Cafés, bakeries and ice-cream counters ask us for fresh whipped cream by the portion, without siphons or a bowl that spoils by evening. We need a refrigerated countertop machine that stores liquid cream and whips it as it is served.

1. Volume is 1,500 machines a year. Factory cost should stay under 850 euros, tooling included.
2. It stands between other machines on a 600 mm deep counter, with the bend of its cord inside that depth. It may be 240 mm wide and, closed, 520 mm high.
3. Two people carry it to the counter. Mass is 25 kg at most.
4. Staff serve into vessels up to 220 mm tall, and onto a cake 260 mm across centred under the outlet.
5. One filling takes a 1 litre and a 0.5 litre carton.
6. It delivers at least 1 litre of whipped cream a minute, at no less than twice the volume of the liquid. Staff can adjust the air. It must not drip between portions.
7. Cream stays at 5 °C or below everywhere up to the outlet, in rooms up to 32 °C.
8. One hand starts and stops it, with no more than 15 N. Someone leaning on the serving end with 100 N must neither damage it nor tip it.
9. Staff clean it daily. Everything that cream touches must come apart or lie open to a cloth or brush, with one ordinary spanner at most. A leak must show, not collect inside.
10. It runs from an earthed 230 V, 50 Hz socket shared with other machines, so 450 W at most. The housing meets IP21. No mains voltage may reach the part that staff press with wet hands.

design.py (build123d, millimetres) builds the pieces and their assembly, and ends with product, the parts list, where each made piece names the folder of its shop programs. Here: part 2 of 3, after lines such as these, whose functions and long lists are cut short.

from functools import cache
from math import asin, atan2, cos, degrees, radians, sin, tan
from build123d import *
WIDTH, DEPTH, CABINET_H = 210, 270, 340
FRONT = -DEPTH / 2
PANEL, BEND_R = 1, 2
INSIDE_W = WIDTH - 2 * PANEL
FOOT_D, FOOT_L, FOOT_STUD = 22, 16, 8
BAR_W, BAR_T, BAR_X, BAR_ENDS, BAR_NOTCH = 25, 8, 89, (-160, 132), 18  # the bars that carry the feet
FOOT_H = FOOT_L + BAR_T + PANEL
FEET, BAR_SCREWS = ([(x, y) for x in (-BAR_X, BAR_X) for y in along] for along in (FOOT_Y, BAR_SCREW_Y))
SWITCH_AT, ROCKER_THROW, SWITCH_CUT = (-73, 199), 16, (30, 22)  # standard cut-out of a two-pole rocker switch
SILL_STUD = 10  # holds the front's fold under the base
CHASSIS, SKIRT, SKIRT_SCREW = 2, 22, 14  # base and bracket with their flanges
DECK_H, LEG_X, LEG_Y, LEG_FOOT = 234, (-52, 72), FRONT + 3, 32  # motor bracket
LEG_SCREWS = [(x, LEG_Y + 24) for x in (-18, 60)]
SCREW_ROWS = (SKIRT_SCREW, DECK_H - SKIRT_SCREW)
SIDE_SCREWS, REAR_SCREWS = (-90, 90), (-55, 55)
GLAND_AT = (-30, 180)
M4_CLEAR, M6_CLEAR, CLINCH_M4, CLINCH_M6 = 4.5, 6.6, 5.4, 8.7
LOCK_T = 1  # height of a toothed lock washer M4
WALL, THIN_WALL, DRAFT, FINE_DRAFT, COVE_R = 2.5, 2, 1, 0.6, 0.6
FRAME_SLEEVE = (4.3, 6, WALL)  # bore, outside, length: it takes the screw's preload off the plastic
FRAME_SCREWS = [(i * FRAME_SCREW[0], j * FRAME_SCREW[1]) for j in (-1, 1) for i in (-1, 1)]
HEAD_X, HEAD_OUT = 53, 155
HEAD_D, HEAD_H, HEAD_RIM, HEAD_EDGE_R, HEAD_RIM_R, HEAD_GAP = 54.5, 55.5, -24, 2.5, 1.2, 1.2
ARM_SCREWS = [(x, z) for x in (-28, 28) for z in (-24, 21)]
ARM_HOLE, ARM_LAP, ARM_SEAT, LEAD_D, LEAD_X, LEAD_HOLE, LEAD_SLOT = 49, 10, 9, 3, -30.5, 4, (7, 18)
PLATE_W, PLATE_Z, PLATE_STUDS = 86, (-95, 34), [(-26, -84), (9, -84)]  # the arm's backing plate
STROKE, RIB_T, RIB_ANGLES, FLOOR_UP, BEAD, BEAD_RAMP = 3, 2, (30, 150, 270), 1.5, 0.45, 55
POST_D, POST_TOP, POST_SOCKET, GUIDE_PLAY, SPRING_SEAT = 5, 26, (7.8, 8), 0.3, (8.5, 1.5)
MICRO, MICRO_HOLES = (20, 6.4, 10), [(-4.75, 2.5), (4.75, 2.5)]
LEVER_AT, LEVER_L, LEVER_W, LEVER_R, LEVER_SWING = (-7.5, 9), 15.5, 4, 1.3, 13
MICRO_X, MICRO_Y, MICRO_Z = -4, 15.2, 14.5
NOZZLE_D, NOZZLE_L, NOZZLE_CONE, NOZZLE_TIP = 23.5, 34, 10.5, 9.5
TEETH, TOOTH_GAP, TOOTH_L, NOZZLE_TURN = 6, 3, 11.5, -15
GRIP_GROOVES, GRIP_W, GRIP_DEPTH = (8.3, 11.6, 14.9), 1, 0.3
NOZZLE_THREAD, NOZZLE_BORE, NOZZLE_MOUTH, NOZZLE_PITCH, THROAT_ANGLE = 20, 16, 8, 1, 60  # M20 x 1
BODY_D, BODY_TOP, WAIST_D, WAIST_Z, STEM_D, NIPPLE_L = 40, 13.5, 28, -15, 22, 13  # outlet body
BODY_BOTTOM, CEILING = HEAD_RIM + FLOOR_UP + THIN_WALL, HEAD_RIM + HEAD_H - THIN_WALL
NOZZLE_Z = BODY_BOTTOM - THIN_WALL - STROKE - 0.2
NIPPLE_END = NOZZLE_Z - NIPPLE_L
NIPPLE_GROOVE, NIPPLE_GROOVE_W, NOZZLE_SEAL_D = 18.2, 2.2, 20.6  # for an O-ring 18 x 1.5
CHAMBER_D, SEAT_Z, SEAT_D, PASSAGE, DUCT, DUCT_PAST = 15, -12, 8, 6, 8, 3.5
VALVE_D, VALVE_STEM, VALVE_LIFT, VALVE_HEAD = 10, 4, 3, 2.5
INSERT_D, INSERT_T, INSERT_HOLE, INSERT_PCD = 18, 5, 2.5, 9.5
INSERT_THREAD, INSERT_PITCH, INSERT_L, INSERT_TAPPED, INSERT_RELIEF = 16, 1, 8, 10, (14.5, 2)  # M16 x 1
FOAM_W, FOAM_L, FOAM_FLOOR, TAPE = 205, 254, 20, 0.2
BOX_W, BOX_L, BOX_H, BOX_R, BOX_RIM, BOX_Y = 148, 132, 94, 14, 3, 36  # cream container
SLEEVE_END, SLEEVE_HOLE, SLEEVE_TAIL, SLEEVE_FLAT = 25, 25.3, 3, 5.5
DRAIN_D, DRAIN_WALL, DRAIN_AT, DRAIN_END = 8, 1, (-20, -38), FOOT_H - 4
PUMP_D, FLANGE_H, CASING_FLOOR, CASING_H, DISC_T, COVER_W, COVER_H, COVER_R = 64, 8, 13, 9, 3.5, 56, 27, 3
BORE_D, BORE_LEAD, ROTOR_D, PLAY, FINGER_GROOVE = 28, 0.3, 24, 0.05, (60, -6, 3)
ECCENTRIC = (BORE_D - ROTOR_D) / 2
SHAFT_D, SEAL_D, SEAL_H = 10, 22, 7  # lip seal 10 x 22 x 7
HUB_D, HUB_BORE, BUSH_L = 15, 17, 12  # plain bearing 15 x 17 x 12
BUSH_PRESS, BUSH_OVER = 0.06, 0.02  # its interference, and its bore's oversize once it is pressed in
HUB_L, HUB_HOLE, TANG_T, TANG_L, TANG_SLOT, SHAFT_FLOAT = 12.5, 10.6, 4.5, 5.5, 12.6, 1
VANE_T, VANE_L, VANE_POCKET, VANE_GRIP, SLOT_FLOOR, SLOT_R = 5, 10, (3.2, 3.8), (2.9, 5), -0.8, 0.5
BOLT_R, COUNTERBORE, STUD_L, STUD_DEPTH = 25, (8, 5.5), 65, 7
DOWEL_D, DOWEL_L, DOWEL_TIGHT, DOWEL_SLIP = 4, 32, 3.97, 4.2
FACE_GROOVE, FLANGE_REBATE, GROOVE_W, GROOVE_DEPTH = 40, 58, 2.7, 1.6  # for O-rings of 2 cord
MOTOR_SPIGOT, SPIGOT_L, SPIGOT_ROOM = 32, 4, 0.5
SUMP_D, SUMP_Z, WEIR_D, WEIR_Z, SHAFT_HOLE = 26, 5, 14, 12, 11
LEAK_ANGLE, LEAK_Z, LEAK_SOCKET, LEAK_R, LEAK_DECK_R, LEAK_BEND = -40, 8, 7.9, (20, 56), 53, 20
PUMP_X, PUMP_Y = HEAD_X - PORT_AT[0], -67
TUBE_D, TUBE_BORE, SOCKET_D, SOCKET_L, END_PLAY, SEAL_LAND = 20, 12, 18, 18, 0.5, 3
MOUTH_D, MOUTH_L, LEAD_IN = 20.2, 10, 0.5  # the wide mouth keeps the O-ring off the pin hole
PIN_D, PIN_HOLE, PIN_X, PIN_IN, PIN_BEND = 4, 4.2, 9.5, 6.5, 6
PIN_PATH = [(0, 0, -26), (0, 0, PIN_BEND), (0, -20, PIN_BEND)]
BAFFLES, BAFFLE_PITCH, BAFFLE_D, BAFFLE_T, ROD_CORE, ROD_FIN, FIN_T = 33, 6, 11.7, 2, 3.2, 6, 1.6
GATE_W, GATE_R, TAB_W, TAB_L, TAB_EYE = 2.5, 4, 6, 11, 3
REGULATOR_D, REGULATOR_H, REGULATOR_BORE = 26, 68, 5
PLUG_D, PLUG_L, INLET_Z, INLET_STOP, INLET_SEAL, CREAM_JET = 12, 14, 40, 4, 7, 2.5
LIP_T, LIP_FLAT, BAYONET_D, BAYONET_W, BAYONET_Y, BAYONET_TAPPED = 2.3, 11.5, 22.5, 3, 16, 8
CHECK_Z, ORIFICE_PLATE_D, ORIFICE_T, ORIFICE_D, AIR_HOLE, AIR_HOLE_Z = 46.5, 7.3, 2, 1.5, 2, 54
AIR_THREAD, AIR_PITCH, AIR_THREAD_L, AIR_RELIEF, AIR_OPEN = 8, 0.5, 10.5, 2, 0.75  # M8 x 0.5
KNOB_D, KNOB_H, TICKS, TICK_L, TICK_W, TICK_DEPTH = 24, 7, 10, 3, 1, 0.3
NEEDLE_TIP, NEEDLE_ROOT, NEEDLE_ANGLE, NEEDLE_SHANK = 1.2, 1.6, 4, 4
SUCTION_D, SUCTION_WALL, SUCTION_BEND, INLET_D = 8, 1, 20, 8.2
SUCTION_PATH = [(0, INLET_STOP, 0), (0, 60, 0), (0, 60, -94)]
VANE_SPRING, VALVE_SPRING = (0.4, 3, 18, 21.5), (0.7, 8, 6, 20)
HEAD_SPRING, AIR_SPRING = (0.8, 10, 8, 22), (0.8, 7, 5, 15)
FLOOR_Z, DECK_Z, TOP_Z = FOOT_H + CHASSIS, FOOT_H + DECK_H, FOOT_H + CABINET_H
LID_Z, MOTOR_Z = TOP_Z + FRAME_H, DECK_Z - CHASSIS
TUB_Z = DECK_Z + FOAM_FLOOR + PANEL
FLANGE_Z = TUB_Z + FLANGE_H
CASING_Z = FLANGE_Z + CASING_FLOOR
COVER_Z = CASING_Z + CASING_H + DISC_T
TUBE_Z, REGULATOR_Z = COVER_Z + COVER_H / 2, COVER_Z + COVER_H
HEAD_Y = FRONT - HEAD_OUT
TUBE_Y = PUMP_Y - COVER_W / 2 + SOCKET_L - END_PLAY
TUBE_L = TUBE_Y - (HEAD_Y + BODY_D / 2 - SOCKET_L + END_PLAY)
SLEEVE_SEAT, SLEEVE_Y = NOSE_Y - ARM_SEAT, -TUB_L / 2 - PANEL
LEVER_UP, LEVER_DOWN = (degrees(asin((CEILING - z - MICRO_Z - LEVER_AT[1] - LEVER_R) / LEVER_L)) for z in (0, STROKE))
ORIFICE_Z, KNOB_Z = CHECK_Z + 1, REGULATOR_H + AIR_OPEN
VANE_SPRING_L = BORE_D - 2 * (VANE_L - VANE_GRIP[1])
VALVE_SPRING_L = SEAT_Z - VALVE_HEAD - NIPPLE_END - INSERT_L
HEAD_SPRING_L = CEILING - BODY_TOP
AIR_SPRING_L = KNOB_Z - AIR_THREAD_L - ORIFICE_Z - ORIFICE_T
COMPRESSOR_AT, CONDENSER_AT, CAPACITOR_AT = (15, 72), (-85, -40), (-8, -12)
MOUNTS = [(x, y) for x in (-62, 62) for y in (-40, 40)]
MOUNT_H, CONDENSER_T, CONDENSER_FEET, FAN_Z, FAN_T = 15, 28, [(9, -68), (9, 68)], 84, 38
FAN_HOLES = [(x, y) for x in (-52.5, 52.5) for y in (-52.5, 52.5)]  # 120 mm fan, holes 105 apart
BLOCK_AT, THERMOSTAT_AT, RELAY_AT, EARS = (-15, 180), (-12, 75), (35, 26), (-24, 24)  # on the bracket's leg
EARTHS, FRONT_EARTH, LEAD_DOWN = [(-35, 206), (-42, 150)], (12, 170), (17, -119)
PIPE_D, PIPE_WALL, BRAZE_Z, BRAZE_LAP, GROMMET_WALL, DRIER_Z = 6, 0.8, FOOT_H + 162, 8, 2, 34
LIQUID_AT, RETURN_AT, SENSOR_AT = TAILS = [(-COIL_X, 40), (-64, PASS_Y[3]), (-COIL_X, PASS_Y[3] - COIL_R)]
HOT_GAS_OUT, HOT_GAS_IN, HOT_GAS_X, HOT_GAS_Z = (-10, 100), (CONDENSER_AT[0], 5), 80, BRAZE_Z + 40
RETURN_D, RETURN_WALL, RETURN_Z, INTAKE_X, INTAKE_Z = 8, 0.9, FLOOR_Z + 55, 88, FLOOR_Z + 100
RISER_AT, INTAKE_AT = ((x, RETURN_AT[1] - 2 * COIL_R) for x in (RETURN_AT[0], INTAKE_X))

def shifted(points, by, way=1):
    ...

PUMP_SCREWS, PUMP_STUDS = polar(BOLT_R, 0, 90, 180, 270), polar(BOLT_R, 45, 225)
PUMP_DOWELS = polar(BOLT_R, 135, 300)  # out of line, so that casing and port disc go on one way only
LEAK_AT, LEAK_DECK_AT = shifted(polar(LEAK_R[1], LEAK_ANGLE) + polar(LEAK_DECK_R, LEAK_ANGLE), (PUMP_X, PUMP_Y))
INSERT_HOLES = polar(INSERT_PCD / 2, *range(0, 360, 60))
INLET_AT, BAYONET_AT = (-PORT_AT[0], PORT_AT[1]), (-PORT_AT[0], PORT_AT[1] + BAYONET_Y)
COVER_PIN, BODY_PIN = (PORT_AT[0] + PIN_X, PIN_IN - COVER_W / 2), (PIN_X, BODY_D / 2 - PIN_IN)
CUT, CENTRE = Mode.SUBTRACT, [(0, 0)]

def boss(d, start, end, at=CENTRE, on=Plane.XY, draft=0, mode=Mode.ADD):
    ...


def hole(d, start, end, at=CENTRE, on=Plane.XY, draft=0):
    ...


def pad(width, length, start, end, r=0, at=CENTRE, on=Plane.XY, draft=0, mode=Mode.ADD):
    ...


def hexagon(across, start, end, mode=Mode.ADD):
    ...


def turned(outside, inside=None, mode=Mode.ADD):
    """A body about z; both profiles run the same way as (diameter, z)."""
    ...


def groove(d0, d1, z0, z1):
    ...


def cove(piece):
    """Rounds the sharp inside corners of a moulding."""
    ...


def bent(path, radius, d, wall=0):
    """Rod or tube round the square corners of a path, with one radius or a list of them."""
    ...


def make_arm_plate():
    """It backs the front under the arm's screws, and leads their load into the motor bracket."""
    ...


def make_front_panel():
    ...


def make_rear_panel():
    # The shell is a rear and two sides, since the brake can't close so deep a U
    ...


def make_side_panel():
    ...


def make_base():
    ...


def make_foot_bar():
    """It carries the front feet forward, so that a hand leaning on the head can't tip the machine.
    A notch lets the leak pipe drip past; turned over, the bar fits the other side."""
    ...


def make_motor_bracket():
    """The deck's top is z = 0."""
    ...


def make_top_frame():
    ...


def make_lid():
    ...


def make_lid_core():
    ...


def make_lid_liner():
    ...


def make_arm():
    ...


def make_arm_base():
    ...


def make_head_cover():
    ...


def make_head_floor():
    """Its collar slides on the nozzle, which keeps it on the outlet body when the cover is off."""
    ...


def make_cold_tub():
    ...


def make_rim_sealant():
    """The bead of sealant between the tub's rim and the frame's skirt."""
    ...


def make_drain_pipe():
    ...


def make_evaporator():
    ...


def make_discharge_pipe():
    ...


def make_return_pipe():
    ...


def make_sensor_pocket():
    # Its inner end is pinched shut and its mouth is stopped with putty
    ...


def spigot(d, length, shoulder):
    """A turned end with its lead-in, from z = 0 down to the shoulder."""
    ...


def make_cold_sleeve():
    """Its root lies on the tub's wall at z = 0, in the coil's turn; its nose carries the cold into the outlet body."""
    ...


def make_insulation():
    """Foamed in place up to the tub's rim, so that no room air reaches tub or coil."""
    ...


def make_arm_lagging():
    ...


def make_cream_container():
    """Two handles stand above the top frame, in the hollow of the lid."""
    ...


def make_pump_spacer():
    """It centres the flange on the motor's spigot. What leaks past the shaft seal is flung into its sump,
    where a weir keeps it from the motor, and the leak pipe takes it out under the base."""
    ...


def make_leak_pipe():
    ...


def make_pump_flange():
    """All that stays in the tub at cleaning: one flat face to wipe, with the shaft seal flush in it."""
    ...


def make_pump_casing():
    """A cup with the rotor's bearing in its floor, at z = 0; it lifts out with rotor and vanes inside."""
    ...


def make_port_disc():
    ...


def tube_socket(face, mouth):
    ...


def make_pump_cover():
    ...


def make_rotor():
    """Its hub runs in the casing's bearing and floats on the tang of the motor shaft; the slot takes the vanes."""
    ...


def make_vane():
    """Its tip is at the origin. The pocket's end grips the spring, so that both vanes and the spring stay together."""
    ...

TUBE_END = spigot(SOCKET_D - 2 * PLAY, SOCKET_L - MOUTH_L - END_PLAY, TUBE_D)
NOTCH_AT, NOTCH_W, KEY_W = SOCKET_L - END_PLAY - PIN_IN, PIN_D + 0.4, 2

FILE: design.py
def make_whipping_tube():
    with BuildPart() as tube:
        turned([*[(d, -z) for d, z in TUBE_END], (TUBE_D, TUBE_L / 2)])
        groove(SOCKET_D - 2 * GROOVE_DEPTH, TUBE_D, SEAL_LAND, SEAL_LAND + GROOVE_W)
        pad(PIN_D + 2 * PLAY, NOTCH_W, -TUBE_D, TUBE_D, at=[(PIN_X, NOTCH_AT)], on=Plane.XZ, mode=CUT)
        with BuildSketch(Plane.YZ):  # keys the labyrinth rod
            SlotOverall(2 * KEY_W, KEY_W, rotation=90)
        extrude(amount=TUBE_D, mode=CUT)
        mirror(about=Plane.XY.offset(TUBE_L / 2))
        Hole(TUBE_BORE / 2)
    return tube.part


def make_labyrinth_rod():
    """Tapered baffles, each with a narrow gate on the side opposite its neighbours'; the end fins stand in the sockets."""
    with BuildPart() as baffle:
        turned([(ROD_CORE, -BAFFLE_T / 2), (BAFFLE_D, 0.25 - BAFFLE_T / 2),
                (BAFFLE_D, BAFFLE_T / 2 - 0.25), (ROD_CORE, BAFFLE_T / 2)])
        with BuildSketch(), Locations((0, -TUBE_BORE / 2)):
            SlotOverall(TUBE_BORE - 2 * GATE_R, GATE_W, rotation=90)
        extrude(amount=BAFFLE_T, both=True, mode=CUT)
    with BuildPart() as rod:
        boss(ROD_CORE, -TUBE_L / 2, TUBE_L / 2)
        with Locations(*[Pos(0, 0, (k - BAFFLES // 2) * BAFFLE_PITCH) * Rot(0, 0, 180 * k) for k in range(BAFFLES)]):
            add(baffle.part)
        cove(rod)
        for end in (-1, 1):
            pad(BAFFLE_D - 0.2, FIN_T, end * (TUBE_L / 2 - ROD_FIN), end * TUBE_L / 2)
        pad(SOCKET_D / 2 - 1, FIN_T, TUBE_L / 2 - 1.5, TUBE_L / 2, at=[(SOCKET_D / 4 - 0.5, 0)])
        # A tab with an eye stands out of the tube, to pull the rod by
        with BuildSketch(Plane.XZ), Locations((0, TUBE_L / 2 + (TAB_L - TAB_W) / 2)):
            SlotCenterToCenter(TAB_L, TAB_W, rotation=90)
            with Locations((0, TAB_L / 2)):
                Circle(TAB_EYE / 2, mode=CUT)
        extrude(amount=FIN_T / 2, both=True)
    return rod.part


def make_locking_pin():
    return bent(PIN_PATH, PIN_BEND, PIN_D)


BODY_PROFILE = [(NOZZLE_THREAD - 1.4, NIPPLE_END), (NOZZLE_THREAD, NIPPLE_END + 0.7), (NOZZLE_THREAD, NOZZLE_Z),
                (STEM_D, NOZZLE_Z), (STEM_D, BODY_BOTTOM), (WAIST_D, BODY_BOTTOM), (WAIST_D, WAIST_Z),
                (BODY_D - 1, WAIST_Z), (BODY_D, WAIST_Z + 0.5), (BODY_D, BODY_TOP)]
POST_PROFILE = [*[(d, POST_TOP + z) for d, z in spigot(POST_D, POST_TOP - BODY_TOP - SPRING_SEAT[1], SPRING_SEAT[0] - 1)],
                (SPRING_SEAT[0], BODY_TOP + SPRING_SEAT[1] - 0.5), (SPRING_SEAT[0], BODY_TOP)]
VALVE_CHAMBER = [(CHAMBER_D, NIPPLE_END), (CHAMBER_D, SEAT_Z), (SEAT_D, SEAT_Z), (PASSAGE, SEAT_Z + 1), (PASSAGE, 0)]


def make_outlet_body():
    """Its post guides the head, and the post's foot grips the head spring."""
    with BuildPart() as body:
        turned(BODY_PROFILE + POST_PROFILE[::-1])
        groove(NIPPLE_GROOVE, NOZZLE_THREAD, NOZZLE_Z - NIPPLE_GROOVE_W, NOZZLE_Z)
        turned(VALVE_CHAMBER, mode=CUT)
        hole(INSERT_THREAD, NIPPLE_END, NIPPLE_END + INSERT_TAPPED)
        back = Plane((0, BODY_D / 2, 0), z_dir=(0, -1, 0))
        tube_socket(back, SLEEVE_END)
        hole(DUCT, 0, SOCKET_L + TAB_L + END_PLAY, on=back)
        hole(PIN_HOLE, WAIST_Z, BODY_TOP, [BODY_PIN])
    return body.part


VALVE_STOP = NIPPLE_END + INSERT_L - SEAT_Z + VALVE_LIFT
VALVE_CONE = [(4, (SEAT_D - 4) / 2), (VALVE_D, (SEAT_D - VALVE_D) / 2)]
VALVE_SHANK = [(VALVE_D, -VALVE_HEAD), (6, -VALVE_HEAD), (6, VALVE_STOP),
               (VALVE_STEM - 0.2, VALVE_STOP), (VALVE_STEM - 0.2, VALVE_STOP - VALVE_LIFT - 5)]


def make_outlet_valve():
    """The cone meets the rim of its seat at z = 0."""
    with BuildPart() as valve:
        turned(VALVE_CONE + VALVE_SHANK)
    return valve.part


INSERT_PROFILE = [(INSERT_THREAD - 1.4, INSERT_L), (INSERT_THREAD, INSERT_L - 0.7), (INSERT_THREAD, 0),
                  (INSERT_D, 0), (INSERT_D, -INSERT_T)]


def make_outlet_insert():
    with BuildPart() as insert:
        turned(INSERT_PROFILE)
        groove(INSERT_RELIEF[0], INSERT_THREAD, 0, INSERT_RELIEF[1])
        Hole(VALVE_STEM / 2)
        with Locations(*INSERT_HOLES):
            Hole(INSERT_HOLE / 2)
    return insert.part


def throat_z(d):
    """Where the cone inside the nozzle is d across."""
    return 1 - NOZZLE_L + (d - NOZZLE_MOUTH) / 2 / tan(radians(THROAT_ANGLE / 2))


NOZZLE_PROFILE = [(NOZZLE_D, 0), (NOZZLE_D, NOZZLE_CONE - NOZZLE_L), (NOZZLE_TIP, -NOZZLE_L)]
NOZZLE_SHOULDER = -NIPPLE_L - INSERT_T - END_PLAY
NOZZLE_INSIDE = [(NOZZLE_SEAL_D + 0.6, 0), (NOZZLE_SEAL_D, -LEAD_IN), (NOZZLE_SEAL_D, -NIPPLE_GROOVE_W),
                 (NOZZLE_THREAD, -NIPPLE_GROOVE_W - 0.3), (NOZZLE_THREAD, NOZZLE_SHOULDER), (NOZZLE_BORE, NOZZLE_SHOULDER),
                 *[(d, throat_z(d)) for d in (NOZZLE_BORE, NOZZLE_MOUTH)], (NOZZLE_MOUTH, -NOZZLE_L)]

def make_star_nozzle():
    with BuildPart() as nozzle:
        turned(NOZZLE_PROFILE, NOZZLE_INSIDE)
        groove(NOZZLE_BORE, NOZZLE_SEAL_D, NOZZLE_SHOULDER, -NIPPLE_L)  # thread relief
        for z in GRIP_GROOVES:
            groove(NOZZLE_D - 2 * GRIP_DEPTH, NOZZLE_D, -z - GRIP_W / 2, -z + GRIP_W / 2)
        with BuildSketch(Plane.XY.offset(-NOZZLE_L)), PolarLocations(0, TEETH // 2):
            Rectangle(2 * NOZZLE_D, TOOTH_GAP)
        extrude(amount=TOOTH_L, mode=CUT)
    return nozzle.part


# Air regulator

REGULATOR_PLUG = spigot(PLUG_D - 2 * PLAY, PLUG_L, REGULATOR_D)
REGULATOR_TOP = [(REGULATOR_D - 1, REGULATOR_H), (REGULATOR_D, REGULATOR_H - 0.5)]
REGULATOR_TAPPED = AIR_THREAD_L + 1

def make_regulator_body():
    inlet = [(0, INLET_Z)]
    with BuildPart() as body:
        turned([*REGULATOR_TOP, *[(d, -PLUG_L - z) for d, z in REGULATOR_PLUG[::-1]]])
        groove(PLUG_D - 2 * GROOVE_DEPTH, PLUG_D, SEAL_LAND - PLUG_L, SEAL_LAND - PLUG_L + GROOVE_W)
        # Bayonet: the lip turns under the head of a screw, which its flat passes at a quarter turn
        groove(BAYONET_D, REGULATOR_D, LIP_T, LIP_T + BAYONET_W)
        pad(REGULATOR_D, REGULATOR_D, 0, LIP_T, at=[(LIP_FLAT + REGULATOR_D / 2, 0)], mode=CUT)
        Hole(REGULATOR_BORE / 2)
        hole(AIR_THREAD - AIR_PITCH, CHECK_Z, REGULATOR_H)
        hole(AIR_THREAD, REGULATOR_H - REGULATOR_TAPPED, REGULATOR_H)
        hole(AIR_HOLE, 0, REGULATOR_D, [(0, AIR_HOLE_Z)], Plane.XZ)
        hole(CREAM_JET, 0, -REGULATOR_D, inlet, Plane.XZ)
        hole(INLET_D, -INLET_STOP, -REGULATOR_D, inlet, Plane.XZ)
        hole(SUCTION_D + 2 * GROOVE_DEPTH, -INLET_SEAL, -INLET_SEAL - GROOVE_W, inlet, Plane.XZ)
    return body.part


def needle_z(d):
    """Where the air screw's needle is d across, below the knob."""
    return ORIFICE_Z + ORIFICE_T + AIR_OPEN - KNOB_Z + (d - ORIFICE_D) / 2 / tan(radians(NEEDLE_ANGLE))


AIR_SCREW_PROFILE = [(NEEDLE_TIP, needle_z(NEEDLE_TIP)), (NEEDLE_ROOT, needle_z(NEEDLE_ROOT)),
                     (NEEDLE_SHANK, needle_z(NEEDLE_ROOT) + 1.2), (NEEDLE_SHANK, -AIR_THREAD_L),
                     (AIR_THREAD - 1, -AIR_THREAD_L), (AIR_THREAD, 0.5 - AIR_THREAD_L), (AIR_THREAD, 0),
                     (KNOB_D - 1, 0), (KNOB_D, 0.5), (KNOB_D, KNOB_H)]


def make_air_screw():
    with BuildPart() as screw:
        turned(AIR_SCREW_PROFILE)
        groove(AIR_THREAD - 2 * AIR_PITCH, AIR_THREAD, -AIR_RELIEF, 0)
        with BuildSketch(Plane.XY.offset(KNOB_H)), PolarLocations(KNOB_D / 2, TICKS):
            SlotCenterToCenter(2 * TICK_L, TICK_W)
        extrude(amount=-TICK_DEPTH, mode=CUT)
    return screw.part


def make_orifice_plate():
    """It centres itself on the needle; the air screw's spring presses it onto the check valve's flange."""
    with BuildPart() as plate:
        boss(ORIFICE_PLATE_D, 0, ORIFICE_T)
        Hole(ORIFICE_D / 2)
    return plate.part


def make_suction_pipe():
    with BuildPart() as pipe:
        add(bent(SUCTION_PATH, SUCTION_BEND, SUCTION_D, SUCTION_WALL))
        chamfer([end.outer_wire().edge() for end in pipe.faces().filter_by(GeomType.PLANE)], LEAD_IN)
    return pipe.part


def ring(bore, d, height):
    with BuildPart() as piece:
        boss(d, 0, height)
        Hole(bore / 2)
    return piece.part


def coil(spring, length):
    wire, outer = spring[:2]
    return ring(outer - 2 * wire, outer, length)


def make_vane_spring():
    return coil(VANE_SPRING, VANE_SPRING_L)


def make_valve_spring():
    return coil(VALVE_SPRING, VALVE_SPRING_L)


def make_head_spring():
    return coil(HEAD_SPRING, HEAD_SPRING_L)


def make_air_screw_spring():
    return coil(AIR_SPRING, AIR_SPRING_L)


# Bought units

def make_pump_motor():
    """Its maker supplies it with this face and with a tang on the shaft."""
    with BuildPart() as motor:
        turned([(90, 0), (90, -114), (78, -120)])
        pad(24, 44, -105, -70, 3, at=[(-50, 0)])
        boss(MOTOR_SPIGOT - 2 * PLAY, 0, SPIGOT_L)
        hole(SHAFT_D + 0.1, -30, SPIGOT_L)
        hole(4, -12, 0, PUMP_SCREWS)
    return motor.part


def make_motor_shaft():
    shoulder = CASING_Z - TANG_L - SHAFT_FLOAT - MOTOR_Z
    with BuildPart() as shaft:
        boss(SHAFT_D - 0.03, -30, shoulder + TANG_L)
        pad(VANE_T, 2 * SHAFT_D, shoulder, shoulder + TANG_L, at=[(i * (VANE_T + TANG_T) / 2, 0) for i in (-1, 1)], mode=CUT)
    return shaft.part


def brazing_socket(at, start, d=PIPE_D, seat=BRAZE_Z - FLOOR_Z):
    """A copper stub that rises to take a refrigerant pipe; z counts from the cabinet's floor."""
    boss(d + 2, start, seat + BRAZE_LAP, [at])
    hole(d + 0.1, seat, seat + BRAZE_LAP, [at])
    hole(d - 2 * PIPE_WALL, seat - 5, seat, [at])


def make_compressor():
    suction, discharge = shifted([INTAKE_AT, HOT_GAS_OUT], COMPRESSOR_AT, -1)
    with BuildPart() as compressor:
        pad(130, 104, 9, 145, 51)
        fillet(compressor.edges().group_by(Axis.Z)[-1], 40)
        fillet(compressor.edges().group_by(Axis.Z)[0], 25)
        pad(146, 102, 9, 11.5, 11)
        hole(14, 9, 11.5, MOUNTS)
        pad(50, 36, 45, 90, 4, at=[(30, -60)])
        boss(PIPE_D + 1, suction[0], 0, [(suction[1], 95)], Plane.YZ)
        boss(PIPE_D, 0, 78, [(0, 95)], Plane.YZ)  # charging stub
        brazing_socket(suction, 90, RETURN_D, INTAKE_Z - FLOOR_Z)
        brazing_socket(discharge, 120)
    return compressor.part


def make_compressor_mount():
    with BuildPart() as mount:
        turned([(20, 0), (20, 9), (14, 9), (14, 11.5), (17, 11.5), (14, MOUNT_H)])
        Hole(3.2)
    return mount.part


def make_grommet(bore):
    seat = bore + 2 * GROMMET_WALL
    with BuildPart() as grommet:
        boss(seat + 3, -CHASSIS - 1.5, 1.5)
        groove(seat, seat + 3, -CHASSIS, 0)
        Hole(bore / 2)
    return grommet.part


def make_drain_stopper():
    plug = DRAIN_D - 2 * DRAIN_WALL + 0.3
    with BuildPart() as stopper:
        turned([(plug - 1, -8), (plug, -6), (plug, 0), (9, 0), (9, 2), (5, 4), (5, 24), (9, 28), (9, 32)])
    return stopper.part


def make_condenser():
    inlet, outlet = shifted([HOT_GAS_IN, LIQUID_AT], CONDENSER_AT, -1)
    with BuildPart() as condenser:
        pad(CONDENSER_T, 123, 0, FAN_Z + 62)
        pad(CONDENSER_T, 120, CHASSIS, FAN_Z - 62, mode=CUT)
        pad(CONDENSER_T, 4, FAN_Z - 58, FAN_Z + 58, at=[(0, y) for y in range(-45, 46, 5)], mode=CUT)
        pad(CONDENSER_T, 148, 0, CHASSIS)
        boss(PIPE_D + 2, -60, 60, [(0, FAN_Z + z) for z in range(-50, 51, 25)], Plane.XZ)
        hole(M4_CLEAR, 0, CHASSIS, CONDENSER_FEET)
        hole(4, 2, CONDENSER_T / 2, shifted(FAN_HOLES, (0, FAN_Z)), Plane.YZ)
        brazing_socket(inlet, FAN_Z + 60)
        boss(PIPE_D + 2, -60, -outlet[1], [(outlet[0], DRIER_Z)], Plane.XZ)
        hole(PIPE_D + 0.1, BRAZE_LAP - outlet[1], -outlet[1], [(outlet[0], DRIER_Z)], Plane.XZ)
    return condenser.part


def make_drier():
    """Filter drier, lying level, with its coiled capillary; z counts from the cabinet's floor."""
    with BuildPart() as shell:
        turned([(PIPE_D, -BRAZE_LAP), (PIPE_D, 8), (16, 16), (16, 62), (3, 72)])
    with BuildPart() as drier:
        add(Pos(0, 0, DRIER_Z) * Rot(-90, 0, 0) * shell.part)
        add(bent([(0, 70, DRIER_Z), (0, 84, DRIER_Z), (0, 84, 110), (0, 0, 110), (0, 0, 153)], 10, 2))
        turned([(25, 125), (25, 149)], [(17, 125), (17, 149)])
        boss(1.8, 0, 10, [(0, 126), (0, 148)], Plane.XZ)
        brazing_socket((0, 0), 153)
    return drier.part


def make_fan_frame():
    with BuildPart() as frame:
        pad(120, 120, 0, FAN_T, 6)
        hole(116, 0, FAN_T)
        pad(118, 6, FAN_T - 4, FAN_T)
        pad(6, 118, FAN_T - 4, FAN_T)
        boss(50, FAN_T - 6, FAN_T)
        boss(8, 8, FAN_T)
        hole(M4_CLEAR, 0, FAN_T, FAN_HOLES)
    return frame.part


def make_fan_wheel():
    with BuildPart() as wheel:
        boss(50, 3, FAN_T - 7)
        with Locations((0, 0, 17)), PolarLocations(38, 5):
            Box(32, 30, 1.5, rotation=(40, 0, 0))
        hole(8.1, 8, FAN_T)
    return wheel.part


BLOCK_TABS = [(x, y) for y in (6, -6) for x in (-8, 8)]


def eared_box(width, height, depth, tabs):
    with BuildPart() as box:
        pad(width, height, 0, depth, 2)
        pad(2 * EARS[1] + 12, 12, 0, 2, 3)
        hole(M4_CLEAR, 0, 2, [(x, 0) for x in EARS])
        pad(0.8, 6.3, depth, depth + 8, at=tabs)
    return box.part


def make_terminal_block():
    return eared_box(32, 24, 18, BLOCK_TABS)


def make_thermostat():
    return eared_box(32, 36, 28, BLOCK_TABS[1:])


RELAY_TABS = [(-10, -11), (-10, 0), (-10, 11), (10, -6), (10, 6)]


def make_pump_relay():
    return eared_box(34, 36, 44, RELAY_TABS)


def make_capacitor():
    with BuildPart() as capacitor:
        turned([(8, -10), (8, 0), (30, 0), (30, 58)])
        pad(6.3, 0.8, 58, 66, at=[(0, -6), (0, 6)])
    return capacitor.part


def make_earth_lug():
    with BuildPart() as lug:
        boss(9, 0, 0.8)
        pad(12, 5, 0, 0.8, at=[(8, 0)])
        Hole(2.15)
    return lug.part


SWITCH_TABS = [(x, y) for y in (5.5, -5.5) for x in (6, -6)]


def make_mains_switch():
    width, height = SWITCH_CUT
    with BuildPart() as switch:
        pad(32, 25.5, 0, 2.5, 1)
        chamfer(switch.edges().group_by(Axis.Z)[-1], 0.6)
        pad(width - 0.2, height - 0.2, -22, 0)
        pad(width + 1, 10, -PANEL, -PANEL - 5, draft=8)
        pad(22, 21, -8, 2.5, mode=CUT)
        pad(0.8, 6.3, -31, -22, at=SWITCH_TABS)  # 6.3 mm push-on tabs
        hole(2.1, -height / 2, height / 2, [(0, -2)], Plane.XZ)
    return switch.part


def make_switch_rocker():
    with BuildPart() as rocker:
        with BuildSketch(Plane.XZ):
            Polygon((-11, -4), (11, -4), (11, 3.4), (0, 3.4), (-11, 6.5), align=None)
            with Locations((0, -2)):
                Circle(10.9, mode=Mode.INTERSECT)
        extrude(amount=10.3, both=True)
        boss(2, -10.85, 10.85, [(0, -2)], Plane.XZ)
    return rocker.part


def make_dispense_switch():
    with BuildPart() as switch:
        pad(MICRO[0], MICRO[1], 0, MICRO[2])
        pad(MICRO[0], LEVER_W + 0.2, LEVER_AT[1] - 1, MICRO[2], mode=CUT)
        hole(1.1, -MICRO[1], MICRO[1], [LEVER_AT], Plane.XZ)
        hole(2.35, -MICRO[1], MICRO[1], MICRO_HOLES, Plane.XZ)
    return switch.part


def make_switch_lever():
    with BuildPart() as lever:
        pad(LEVER_L, LEVER_W, -0.2, 0.2, at=[(LEVER_L / 2, 0)])
        boss(1, -MICRO[1] / 2, MICRO[1] / 2, on=Plane.XZ)
        boss(2 * LEVER_R, -LEVER_W / 2, LEVER_W / 2, [(LEVER_L, 0)], Plane.XZ)
    return lever.part


def make_plug():
    with BuildPart() as plug:
        turned([(9, 0), (12, 20), (30, 30), (37, 36), (37, 54)])
        boss(4.8, 54, 73, [(-9.5, 0), (9.5, 0)])  # CEE 7/7 pins
    return plug.part


def make_foot():
    with BuildPart() as foot:
        boss(FOOT_D, 0, FOOT_L)
        fillet(foot.edges().sort_by(Axis.Z)[0], 2)
        boss(6, FOOT_L, FOOT_L + FOOT_STUD)
    return foot.part


def make_shaft_seal():
    with BuildPart() as seal:
        turned([(SEAL_D + 0.1, 0), (SEAL_D + 0.1, SEAL_H)], [(13, 0), (SHAFT_D - 0.3, SEAL_H - 1), (SHAFT_D - 0.3, SEAL_H)])
    return seal.part


def make_air_check_valve():
    with BuildPart() as valve:
        turned([(7, 1.2), (7, 0), (4.4, 0), (4.4, -2), (2, -5)], [(3, 1.2), (3, -2), (1, -5)])
    return valve.part


# Standard parts

def make_screw(d, length, head_d, head_h, key, domed=True):
    with BuildPart() as screw:
        boss(head_d, 0, head_h)
        fillet(screw.edges().sort_by(Axis.Z)[-1], 0.7 * head_h if domed else 0.4)
        boss(d, -length, 0)
        hexagon(key, head_h / 2, head_h, CUT)
    return screw.part


def make_bayonet_screw():
    with BuildPart() as screw:
        turned([(4, -6), (4, 0), (5.5, 0), (5.5, 2.5), (8.5, 2.5), (8.5, 4.9)])  # DIN 923 M4 x 2.5
        pad(1.2, 9, 3.7, 4.9, mode=CUT)
    return screw.part


def make_nut(d, across, height, locking=False):
    with BuildPart() as nut:
        hexagon(across, 0, height)
        if locking:
            turned([(0.94 * across, height), (0.8 * across, height + 1.8)])
        Hole(d / 2)
    return nut.part


def make_dome_nut():
    with BuildPart() as nut:
        boss(9.5, 0, 12)
        fillet(nut.edges().sort_by(Axis.Z)[-1], 4.5)
        hexagon(10, 0, 4.8)
        hole(6, 0, 7.2)
    return nut.part


def make_clinch_nut(d, shank, body, height):
    with BuildPart() as nut:
        turned([(shank, -0.9), (shank, 0), (body, 0), (body, height)])
        Hole(d / 2)
    return nut.part


def make_rod(d, length):
    with BuildPart() as rod:
        boss(d, 0, length)
        chamfer(rod.edges().filter_by(GeomType.CIRCLE).sort_by_distance((0, 0, length))[0], 0.4)
    return rod.part


def make_o_ring(bore, cord):
    with BuildPart() as o_ring:
        Torus((bore + cord) / 2, cord / 2)
    return o_ring.part


def make_gland():
    with BuildPart() as gland:
        turned([(16, -8), (16, 0), (15.2, 0), (15.2, 5.5), (21.2, 5.5), (21.2, 19), (15.2, 25)])
        hexagon(19, 0, 3.5)
        Hole(3.5)
    return gland.part


if __name__ == "__main__":
    UP, DOWN, BACK, FORE, LEFT, RIGHT = (0, 0, 1), (0, 0, -1), (0, 1, 0), (0, -1, 0), (-1, 0, 0), (1, 0, 0)
    to_front, to_back, flipped = Rot(90, 0, 0), Rot(-90, 0, 0), Rot(180, 0, 0)
    pump, head, arm = Pos(PUMP_X, PUMP_Y, 0), Pos(HEAD_X, HEAD_Y, TUBE_Z), Pos(HEAD_X, FRONT, TUBE_Z)
    regulator = pump * Pos(*INLET_AT, REGULATOR_Z)
    tube = Pos(HEAD_X, TUBE_Y, TUBE_Z) * to_front
    mains = Pos(SWITCH_AT[0], FRONT, FOOT_H + SWITCH_AT[1]) * to_front
    fan = Pos(*CONDENSER_AT, FLOOR_Z) * Pos(CONDENSER_T / 2, 0, FAN_Z) * Rot(0, 90, 0)
    micro = head * Pos(MICRO_X, MICRO_Y, MICRO_Z)
    lever = micro * Pos(LEVER_AT[0], 0, LEVER_AT[1]) * Rot(0, -LEVER_UP, 0)
    plug = Pos(-184, -205, 18.5) * to_front
    vane_spring = pump * Pos(0, VANE_SPRING_L / 2 - ECCENTRIC, CASING_Z + CASING_H / 2) * to_front
    valve_spring = head * Pos(0, 0, NIPPLE_END + INSERT_L)
    head_spring = head * Pos(0, 0, BODY_TOP)
    air_spring = regulator * Pos(0, 0, ORIFICE_Z + ORIFICE_T)
    block, thermostat, relay, *earths = (Pos(x, LEG_Y + CHASSIS, FOOT_H + z) * to_back
                                         for x, z in (BLOCK_AT, THERMOSTAT_AT, RELAY_AT, *EARTHS))
    earths.append(Pos(PANEL - INSIDE_W / 2, FRONT + FRONT_EARTH[0], FOOT_H + FRONT_EARTH[1]) * Rot(0, 90, 0))
    gland = Pos(GLAND_AT[0], DEPTH / 2, FOOT_H + GLAND_AT[1]) * to_back

    # Each M4 fixing lies on the face of the sheet that carries its clinch nut: place, that sheet, what the screw clamps
    fixings = [
        *[(Pos(i * INSIDE_W / 2, y, FOOT_H + z) * Rot(0, 90 * i, 0), CHASSIS, PANEL)
          for z in SCREW_ROWS for i in (-1, 1) for y in SIDE_SCREWS],
        *[(Pos(x, DEPTH / 2 - PANEL, FOOT_H + z) * to_back, CHASSIS, PANEL) for z in SCREW_ROWS for x in REAR_SCREWS],
        *[(Pos(x, y, FLOOR_Z) * flipped, CHASSIS, CHASSIS) for x, y in LEG_SCREWS],
        *[(Pos(x, y, TOP_Z), PANEL, WALL) for x, y in FRAME_SCREWS]]

    # Each M4 stud rises from the face of its sheet: place, that sheet, what its nut clamps
    studs = [
        (Pos(0, FRONT + SILL_STUD, FOOT_H) * flipped, CHASSIS, PANEL),
        *[(Pos(x, y, FLOOR_Z), CHASSIS, CHASSIS) for x, y in shifted(CONDENSER_FEET, CONDENSER_AT)],
        *[(unit * Pos(x, 0, 0), CHASSIS, 2) for unit in (block, thermostat, relay) for x in EARS],
        *[(place, sheet, 1.8) for place, sheet in zip(earths, (CHASSIS, CHASSIS, PANEL))],
        *[(arm * Pos(x, PANEL + CHASSIS, z) * to_back, CHASSIS, CHASSIS) for x, z in PLATE_STUDS]]
    mounts = [Pos(x, y, FLOOR_Z) for x, y in shifted(MOUNTS, COMPRESSOR_AT)]

    side_panel, foot, vane, pin, mount = make_side_panel(), make_foot(), make_vane(), make_locking_pin(), make_compressor_mount()
    foot_bar, bar_screw = make_foot_bar(), make_screw(6, 16, 10.5, 3.3, 4)
    panel_screw, arm_screw = make_screw(4, 8, 7.6, 2.2, 2.5), make_screw(3.5, 16, 6.6, 2.9, 2.5)
    long_screw, pump_screw = (make_screw(4, length, 7, 4, 3, domed=False) for length in (45, 35))
    switch_screw, bush = make_screw(2.2, 13, 4.2, 1.8, 1.5), ring(HUB_D + BUSH_OVER + BUSH_PRESS, HUB_BORE + BUSH_PRESS, BUSH_L)
    clinch_m4, clinch_m6 = make_clinch_nut(4, CLINCH_M4, 7.9, 2), make_clinch_nut(6, CLINCH_M6, 11, 4)
    nut_m4, nut_m6, dome_nut = make_nut(4, 7, 3.2, locking=True), make_nut(6, 10, 5.2, locking=True), make_dome_nut()
    washer, wave_washer, lock_washer, screw_seal = ring(6.4, 12, 1.6), ring(6.4, 12, 0.5), ring(4.3, 8, LOCK_T), ring(4.5, 7, 1)

    stud_m4, stud_m6, pump_stud, dowel = make_rod(4, 10), make_rod(6, 30), make_rod(6, -STUD_L), make_rod(DOWEL_D, DOWEL_L)
    face_ring, tube_ring, lug = make_o_ring(36, 2), make_o_ring(14.5, 2), make_earth_lug()
    grommet, drain_grommet, frame_sleeve = make_grommet(PIPE_D), make_grommet(DRAIN_D), ring(*FRAME_SLEEVE)
    seal_at, sunk = SEAL_LAND + GROOVE_W / 2, GROOVE_DEPTH / 2

    assembly = Compound(children=[
        Pos(0, 0, FOOT_H) * make_base(),  # Base-1
        Pos(0, 0, DECK_Z) * make_motor_bracket(),  # Motor bracket-1
        Pos(0, FRONT, FOOT_H) * make_front_panel(),  # Front panel-1
        Pos(0, -FRONT, FOOT_H) * Rot(0, 0, 180) * make_rear_panel(),  # Rear panel-1
        *[Pos(i * WIDTH / 2, 0, FOOT_H) * Rot(0, 0, 90 * i) * side_panel for i in (-1, 1)],  # Side panel
        *[Pos(x, y, 0) * foot for x, y in FEET],  # Foot
        *[Pos(i * BAR_X, 0, FOOT_L + BAR_T / 2) * Rot(0, 90 - 90 * i, 0) * foot_bar for i in (-1, 1)],  # Foot bar
        Pos(0, 0, TOP_Z) * make_top_frame(),  # Top frame-1
        Pos(0, 0, LID_Z) * make_lid(),  # Lid-1
        Pos(0, 0, LID_Z) * make_lid_core(),  # Lid core-1
        Pos(0, 0, LID_Z) * make_lid_liner(),  # Lid liner-1
        arm * make_arm(),  # Arm-1
        arm * make_arm_base(),  # Arm base-1
        arm * Pos(0, PANEL, 0) * make_arm_plate(),  # Arm plate-1
        Pos(HEAD_X, SLEEVE_Y, TUBE_Z) * to_front * make_cold_sleeve(),  # Cold sleeve-1
        Pos(HEAD_X, -FOAM_L / 2, TUBE_Z) * to_front * make_arm_lagging(),  # Arm lagging-1
        head * Pos(0, 0, HEAD_RIM) * make_head_cover(),  # Head cover-1
        head * Pos(0, 0, HEAD_RIM + FLOOR_UP) * make_head_floor(),  # Head floor-1
        head_spring * make_head_spring(),  # Head spring-1
        Pos(0, 0, TUB_Z) * make_cold_tub(),  # Cold tub-1
        Pos(0, 0, TUB_Z) * make_rim_sealant(),  # Rim sealant-1
        Pos(0, 0, DECK_Z) * make_insulation(),  # Insulation-1
        Location() * make_evaporator(),  # Evaporator-1
        Location() * make_discharge_pipe(),  # Discharge pipe-1
        Location() * make_return_pipe(),  # Return pipe-1
        Location() * make_sensor_pocket(),  # Sensor pocket-1
        Pos(*DRAIN_AT, DRAIN_END) * make_drain_pipe(),  # Drain pipe-1
        Pos(*DRAIN_AT, TUB_Z) * make_drain_stopper(),  # Drain stopper-1
        Pos(0, BOX_Y, TUB_Z) * make_cream_container(),  # Cream container-1
        pump * Pos(0, 0, DECK_Z) * make_pump_spacer(),  # Pump spacer-1
        pump * Pos(0, 0, DECK_Z) * Rot(0, 0, LEAK_ANGLE) * make_leak_pipe(),  # Leak pipe-1
        pump * Pos(0, 0, TUB_Z) * make_pump_flange(),  # Pump flange-1
        pump * Pos(0, 0, FLANGE_Z - SEAL_H) * make_shaft_seal(),  # Shaft seal-1
        pump * Pos(0, 0, DECK_Z + WEIR_Z + 1) * ring(9.5, 18, 2),  # Slinger-1
        pump * Pos(0, 0, FLANGE_Z) * bush,  # Rotor bush-1
        pump * Pos(0, 0, CASING_Z) * make_pump_casing(),  # Pump casing-1
        pump * Pos(0, 0, CASING_Z) * make_rotor(),  # Rotor-1
        *[pump * Pos(0, -ECCENTRIC, CASING_Z) * Rot(0, 0, a) * Pos(0, BORE_D / 2, 0) * vane for a in (0, 180)],  # Vane
        vane_spring * make_vane_spring(),  # Vane spring-1
        pump * Pos(0, 0, CASING_Z + CASING_H) * make_port_disc(),  # Port disc-1
        pump * Pos(0, 0, COVER_Z) * make_pump_cover(),  # Pump cover-1
        pump * Pos(*BAYONET_AT, REGULATOR_Z) * make_bayonet_screw(),  # Bayonet screw-1
        tube * make_whipping_tube(),  # Whipping tube-1
        tube * Pos(0, 0, TUBE_L / 2) * make_labyrinth_rod(),  # Labyrinth rod-1
        pump * Pos(*COVER_PIN, REGULATOR_Z) * Rot(0, 0, -90) * pin,  # Locking pin-1
        head * Pos(*BODY_PIN, BODY_TOP) * pin,  # Locking pin-2
        head * make_outlet_body(),  # Outlet body-1
        head * Pos(0, 0, SEAT_Z) * make_outlet_valve(),  # Outlet valve-1
        valve_spring * make_valve_spring(),  # Valve spring-1
        head * Pos(0, 0, NIPPLE_END) * make_outlet_insert(),  # Outlet insert-1
        head * Pos(0, 0, NOZZLE_Z) * Rot(0, 0, NOZZLE_TURN) * make_star_nozzle(),  # Star nozzle-1
        regulator * make_regulator_body(),  # Regulator body-1
        regulator * Pos(0, 0, CHECK_Z) * make_air_check_valve(),  # Air check valve-1
        regulator * Pos(0, 0, ORIFICE_Z) * make_orifice_plate(),  # Orifice plate-1
        air_spring * make_air_screw_spring(),  # Air screw spring-1
        regulator * Pos(0, 0, KNOB_Z) * make_air_screw(),  # Air screw-1
        regulator * Pos(0, 0, INLET_Z) * make_suction_pipe(),  # Suction pipe-1
        pump * Pos(0, 0, MOTOR_Z) * make_pump_motor(),  # Pump motor-1
        pump * Pos(0, 0, MOTOR_Z) * make_motor_shaft(),  # Motor shaft-1
        Pos(*CAPACITOR_AT, FLOOR_Z) * make_capacitor(),  # Capacitor-1
        Pos(*CAPACITOR_AT, FOOT_H) * flipped * ring(8.4, 16, 0.5),  # Wave washer M8-1
        Pos(*CAPACITOR_AT, FOOT_H - 0.5) * flipped * make_nut(8, 13, 4),  # Capacitor nut-1
        Pos(*COMPRESSOR_AT, FLOOR_Z) * make_compressor(),  # Compressor-1
        *[place * mount for place in mounts],  # Compressor mount
        *[place * Pos(0, 0, -CHASSIS) * stud_m6 for place in mounts],  # Stud M6
        *[place * Pos(0, 0, MOUNT_H) * washer for place in mounts],  # Washer
        *[place * Pos(0, 0, MOUNT_H + 1.6) * nut_m6 for place in mounts],  # Nut M6
        Pos(*CONDENSER_AT, FLOOR_Z) * make_condenser(),  # Condenser-1
        Pos(*TAILS[0], FLOOR_Z) * make_drier(),  # Drier-1
        fan * make_fan_frame(),  # Fan frame-1
        fan * make_fan_wheel(),  # Fan wheel-1
        block * make_terminal_block(),  # Terminal block-1
        thermostat * make_thermostat(),  # Thermostat-1
        relay * make_pump_relay(),  # Pump relay-1
        *[place * lug for place in earths],  # Earth lug
        *[place * Pos(0, 0, 0.8) * lock_washer for place in earths],  # Lock washer
        *[fan * Pos(x, y, FAN_T) * lock_washer for x, y in FAN_HOLES],  # Lock washer
        *[Pos(x, y, DECK_Z) * grommet for x, y in TAILS],  # Grommet
        *[Pos(x, y, FLOOR_Z) * drain_grommet for x, y in (DRAIN_AT, LEAK_AT)],  # Drain grommet
        Pos(*LEAD_DOWN, DECK_Z) * make_grommet(LEAD_D),  # Lead grommet-1
        mains * make_mains_switch(),  # Mains switch-1
        mains * make_switch_rocker(),  # Switch rocker-1
        micro * make_dispense_switch(),  # Dispense switch-1
        lever * make_switch_lever(),  # Switch lever-1
        gland * make_gland(),  # Cable gland-1
        gland * Pos(0, 0, -PANEL) * flipped * make_nut(16, 24, 8),  # Gland nut-1
        plug * make_plug(),  # Plug-1
        *[place * Pos(0, 0, -sheet) * flipped * clinch_m4 for place, sheet, _ in fixings],  # Clinch nut M4
        *[Pos(x, y, TOP_Z) * frame_sleeve for x, y in FRAME_SCREWS],  # Frame sleeve
        *[place * Pos(0, 0, grip) * lock_washer for place, _, grip in fixings],  # Panel lock washer
        *[place * Pos(0, 0, grip + LOCK_T) * panel_screw for place, _, grip in fixings],  # Panel screw
        *[Pos(x, y, FLOOR_Z) * clinch_m6 for x, y in BAR_SCREWS],  # Clinch nut M6
        *[place * Pos(0, 0, -sheet) * stud_m4 for place, sheet, _ in studs],  # Stud M4
        *[place * Pos(0, 0, grip) * nut_m4 for place, _, grip in studs],  # Nut M4
        *[micro * Pos(x, -MICRO[1] / 2, z) * to_front * switch_screw for x, z in MICRO_HOLES],  # Switch screw
        *[arm * Pos(x, PANEL + CHASSIS, z) * to_back * arm_screw for x, z in ARM_SCREWS],  # Arm screw
        *[pump * Pos(x, y, FLANGE_Z - COUNTERBORE[1]) * screw_seal for x, y in PUMP_SCREWS],  # Sealing washer
        *[pump * Pos(x, y, FLANGE_Z - COUNTERBORE[1] + 1) * pump_screw for x, y in PUMP_SCREWS],  # Pump screw
        *[fan * Pos(x, y, FAN_T + LOCK_T) * long_screw for x, y in FAN_HOLES],  # Long screw
        *[pump * Pos(x, y, FLANGE_Z - STUD_DEPTH + STUD_L) * pump_stud for x, y in PUMP_STUDS],  # Pump stud
        *[pump * Pos(x, y, REGULATOR_Z) * wave_washer for x, y in PUMP_STUDS],  # Wave washer M6
        *[Pos(x, y, FOOT_L) * flipped * wave_washer for x, y in BAR_SCREWS],  # Wave washer M6
        *[Pos(x, y, FOOT_L - 0.5) * flipped * bar_screw for x, y in BAR_SCREWS],  # Bar screw
        *[pump * Pos(x, y, REGULATOR_Z + 0.5) * dome_nut for x, y in PUMP_STUDS],  # Dome nut
        *[pump * Pos(x, y, FLANGE_Z - STUD_DEPTH) * dowel for x, y in PUMP_DOWELS],  # Dowel
        *[pump * Pos(0, 0, z) * face_ring for z in (FLANGE_Z - sunk, CASING_Z + CASING_H - sunk, COVER_Z + sunk)],  # Pump O-ring
        pump * Pos(0, 0, TUB_Z + sunk) * make_o_ring(FLANGE_REBATE, 2),  # Flange O-ring-1
        *[tube * Pos(0, 0, z) * tube_ring for z in (seal_at, TUBE_L - seal_at)],  # Tube O-ring
        head * Pos(0, 0, NOZZLE_Z - NIPPLE_GROOVE_W / 2) * make_o_ring(18, 1.5),  # Nozzle O-ring-1
        regulator * Pos(0, 0, seal_at - PLUG_L) * make_o_ring(8.5, 2),  # Regulator O-ring-1
        regulator * Pos(0, INLET_SEAL + GROOVE_W / 2, INLET_Z) * to_back * make_o_ring(7.5, 2),  # Pipe O-ring-1
    ])

    def point(place, x=0, y=0, z=0):
        return tuple((place * Pos(x, y, z)).position)

    def made(material, finish, *names):
        return {name: {"folder": name.lower().replace(" ", "_"), "material": material, "finish": finish} for name in names}

    def bought(name, material, finish, grams, *threads):
        return {"bought": name, "material": material, "finish": finish, "grams": grams, "threads": list(threads)}

    def standard(name, material="stainless steel 304", finish="stainless steel"):
        return {"bought": name, "material": material, "finish": finish}

    def thread(male, d, pitch, start, end):
        return {"male": male, "d": d, "pitch": pitch, "from": start, "to": end}

    def copies(name, *numbers):
        return [f"{name}-{n}" for n in numbers]

    def put(what, way, travel, **more):
        return {"put": [what] if isinstance(what, str) else what, "from": way, "travel": travel, **more}

    def screwed(way, travel, *numbers):
        return [put(copies(name, *numbers), way, travel) for name in ("Panel lock washer", "Panel screw")]

    def group(name, first, *steps):
        return {"group": name, "steps": [{"put": [first]}, *steps]}

    def joint(name, kind, at, axis, on="cabinet", **more):
        return {"name": name, "type": kind, "on": on, "moves": name, "at": at, "axis": axis, **more}

    def stop(name, at, *between):
        return {"joint": name, "at": at, "between": between}

    def spring(copy, place, length, start, end):
        return {"copy": copy, "from": [start, point(place)], "to": [end, point(place, z=length)]}

    def cable(d, colour, *stations):
        return {"d": d, "finish": colour, "through": [["cabinet", at, way] for at, way in stations]}

    def wire(colour, *stations):
        at, way = stations[-1]
        return cable(2.3, f"{colour} plastic", *stations[:-1], (at, [-v for v in way]))

    MOTOR = "capacitor induction motor 230 V 120 W 1400 rpm, counterclockwise at the shaft, with thermal protector"
    FAN = "axial fan 120 x 38, 230 V 18 W"
    ROCKER = "two-pole rocker switch 250 V 16 A with red neon lamp, 30 x 22"
    MICROSWITCH = "sealed microswitch DIN 41635 B, 24 V 1 A IP67, with simulated roller lever and two-core cable"
    pieces = {
        **made("galvanised steel DX51D", "zinc steel", "Base", "Motor bracket", "Arm plate"),

        **made("stainless steel 304", "stainless steel", "Front panel", "Rear panel", "Side panel", "Cold tub", "Pump flange",
               "Pump casing", "Pump cover", "Whipping tube", "Locking pin", "Outlet body", "Star nozzle", "Air screw",
               "Regulator body", "Suction pipe", "Drain pipe", "Leak pipe", "Vane spring", "Valve spring", "Head spring",
               "Air screw spring", "Foot bar"),
        **made("stainless steel 420", "stainless steel", "Port disc", "Rotor"),
        **made("aluminium 6061-T6", "aluminium", "Cold sleeve"),
        **made("copper", "copper", "Evaporator", "Discharge pipe", "Return pipe", "Sensor pocket"),
        **made("ABS", "#14172e plastic", "Lid"),
        **made("ABS", "#1e2656 plastic", "Head cover", "Head floor"),
        **made("ABS", "#ddd5ab plastic", "Top frame", "Lid liner"),
        **made("ABS V0", "#3f4244 plastic", "Arm", "Arm base"),
        **made("PP", "white plastic", "Cream container"),
        **made("acetal (POM)", "white plastic", "Pump spacer", "Labyrinth rod", "Outlet valve", "Outlet insert", "Orifice plate"),
        **made("acetal (POM)", "black plastic", "Vane"),
        **made("foam", "#d8c98a plastic", "Insulation", "Lid core"),  # rigid polyurethane
        **made("foam", "black rubber", "Arm lagging"),  # closed-cell rubber hose
        "Pump motor": bought(MOTOR, "aluminium", "grey paint", 3400,
                             *[thread(False, 4, 0.7, (*p, 0), (*p, -12)) for p in PUMP_SCREWS]),
        "Motor shaft": bought(MOTOR, "stainless steel 304", "stainless steel", 43),
        "Capacitor": bought("motor capacitor 6 uF 450 V with M8 stud", "PP", "white plastic", 60,
                            thread(True, 8, 1.25, (0, 0, 0), (0, 0, -10))),
        "Compressor": bought("hermetic compressor R134a 230 V 70 W with starter and overload protector",
                             "steel", "black paint", 4500),
        "Compressor mount": bought("compressor grommet 20 x 15 with sleeve", "rubber", "black rubber", 6),
        "Condenser": bought("finned tube condenser 120 x 120 x 28", "copper", "aluminium", 450,
                            *[thread(False, 4, 0.7, (CONDENSER_T / 2, y, FAN_Z + z), (2, y, FAN_Z + z)) for y, z in FAN_HOLES]),
        "Drier": bought("filter drier 10 g with capillary 0.6 x 1800", "copper", "copper", 80),
        "Fan frame": bought(FAN, "aluminium", "black paint", 450),
        "Fan wheel": bought(FAN, "PBT-GF30 V0", "black plastic", 100),
        "Terminal block": bought("two-pole terminal block 250 V with fuse T 6.3 A", "PA6", "white plastic", 25),
        "Thermostat": bought("electronic thermostat 230 V 6 A with insulated 3 mm probe, on at 1 C and off at 0 C",
                             "PBT-GF30 V0", "grey plastic", 70),
        "Pump relay": bought("relay unit 230 V 10 A with safety transformer for its 24 V control circuit",
                             "PBT-GF30 V0", "grey plastic", 130),
        "Earth lug": bought("earth ring terminal M4", "brass", "brass", 0.6),

        "Lock washer": bought("toothed lock washer DIN 6797 M4", "steel", "zinc steel", 0.2),
        "Panel lock washer": bought("toothed lock washer DIN 6797 J M4, stainless", "stainless steel 304", "stainless steel", 0.2),
        "Frame sleeve": bought("spacer sleeve {} x {} x {}".format(*FRAME_SLEEVE), "stainless steel 304", "stainless steel", 0.3),
        "Grommet": bought("rubber grommet 6 x 10", "rubber", "black rubber", 0.4),
        "Drain grommet": bought("rubber grommet 8 x 12", "rubber", "black rubber", 0.6),
        "Lead grommet": bought("rubber grommet 3 x 7", "rubber", "black rubber", 0.3),
        "Drain stopper": bought("silicone stopper 6 with grip", "silicone", "white rubber", 1.5),
        "Bayonet screw": bought("shoulder screw DIN 923 M4 x 2.5", "stainless steel 304", "stainless steel", 2,
                                thread(True, 4, 0.7, (0, 0, 0), (0, 0, -6))),
        "Mains switch": bought(ROCKER, "PA6", "black plastic", 12),
        "Switch rocker": bought(ROCKER, "PC", "#d8260f plastic", 3),
        "Dispense switch": bought(MICROSWITCH, "PBT-GF30 V0", "black plastic", 4),
        "Switch lever": bought(MICROSWITCH, "stainless steel 304", "stainless steel", 0.3),
        "Plug": bought("earthed mains plug CEE 7/7 250 V 16 A", "PVC", "black plastic", 45),
        "Foot": bought("rubber foot 22 x 16 with M6 stud", "rubber", "black rubber", 10,
                       thread(True, 6, 1, (0, 0, FOOT_L), (0, 0, FOOT_L + FOOT_STUD))),
        "Shaft seal": bought("hygienic shaft seal 10 x 22 x 7 for 25 bar, food grade FKM with PTFE lip and closed face",
                             "rubber FKM", "black rubber", 4),
        "Rim sealant": bought("food grade polyurethane sealant", "rubber", "white rubber", 5),  # cured
        "Slinger": bought("rubber slinger ring 9.5 x 18 x 2", "rubber NBR", "black rubber", 0.5),
        "Rotor bush": bought("plain bearing bush 15 x 17 x 12, food grade PEEK",
                             "acetal (POM)", "brown plastic", 0.8),
        "Sealing washer": bought("bonded sealing washer 4.5 x 7 x 1, steel with FKM lip",
                                 "stainless steel 304", "stainless steel", 0.15),
        "Air check valve": bought("silicone duckbill check valve 4.4 with flange 7", "silicone", "red rubber", 0.2),
        "Cable gland": standard("GLAND M16", "PA6", "black plastic"), "Gland nut": standard("ISO4035 M16x1.5"),
        "Bar screw": standard("ISO7380 M6x16"),
        "Panel screw": standard("ISO7380 M4x8"), "Long screw": standard("ISO4762 M4x45"), "Arm screw": standard("TAPPING 3.5x16"),
        # What is clinched into stainless sheet is harder than the sheet
        "Clinch nut M4": standard("CLINCH M4", "stainless steel 420"), "Stud M4": standard("STUD M4x10", "stainless steel 420"),
        "Clinch nut M6": standard("CLINCH M6"), "Stud M6": standard("STUD M6x30"), "Pump stud": standard(f"ROD M6x{STUD_L}"),
        "Nut M4": standard("ISO10511 M4"), "Nut M6": standard("ISO7040 M6"), "Capacitor nut": standard("ISO4035 M8"),

        "Dome nut": standard("DIN1587 M6"), "Wave washer M6": standard("DIN137 M6"), "Wave washer M8": standard("DIN137 M8"),
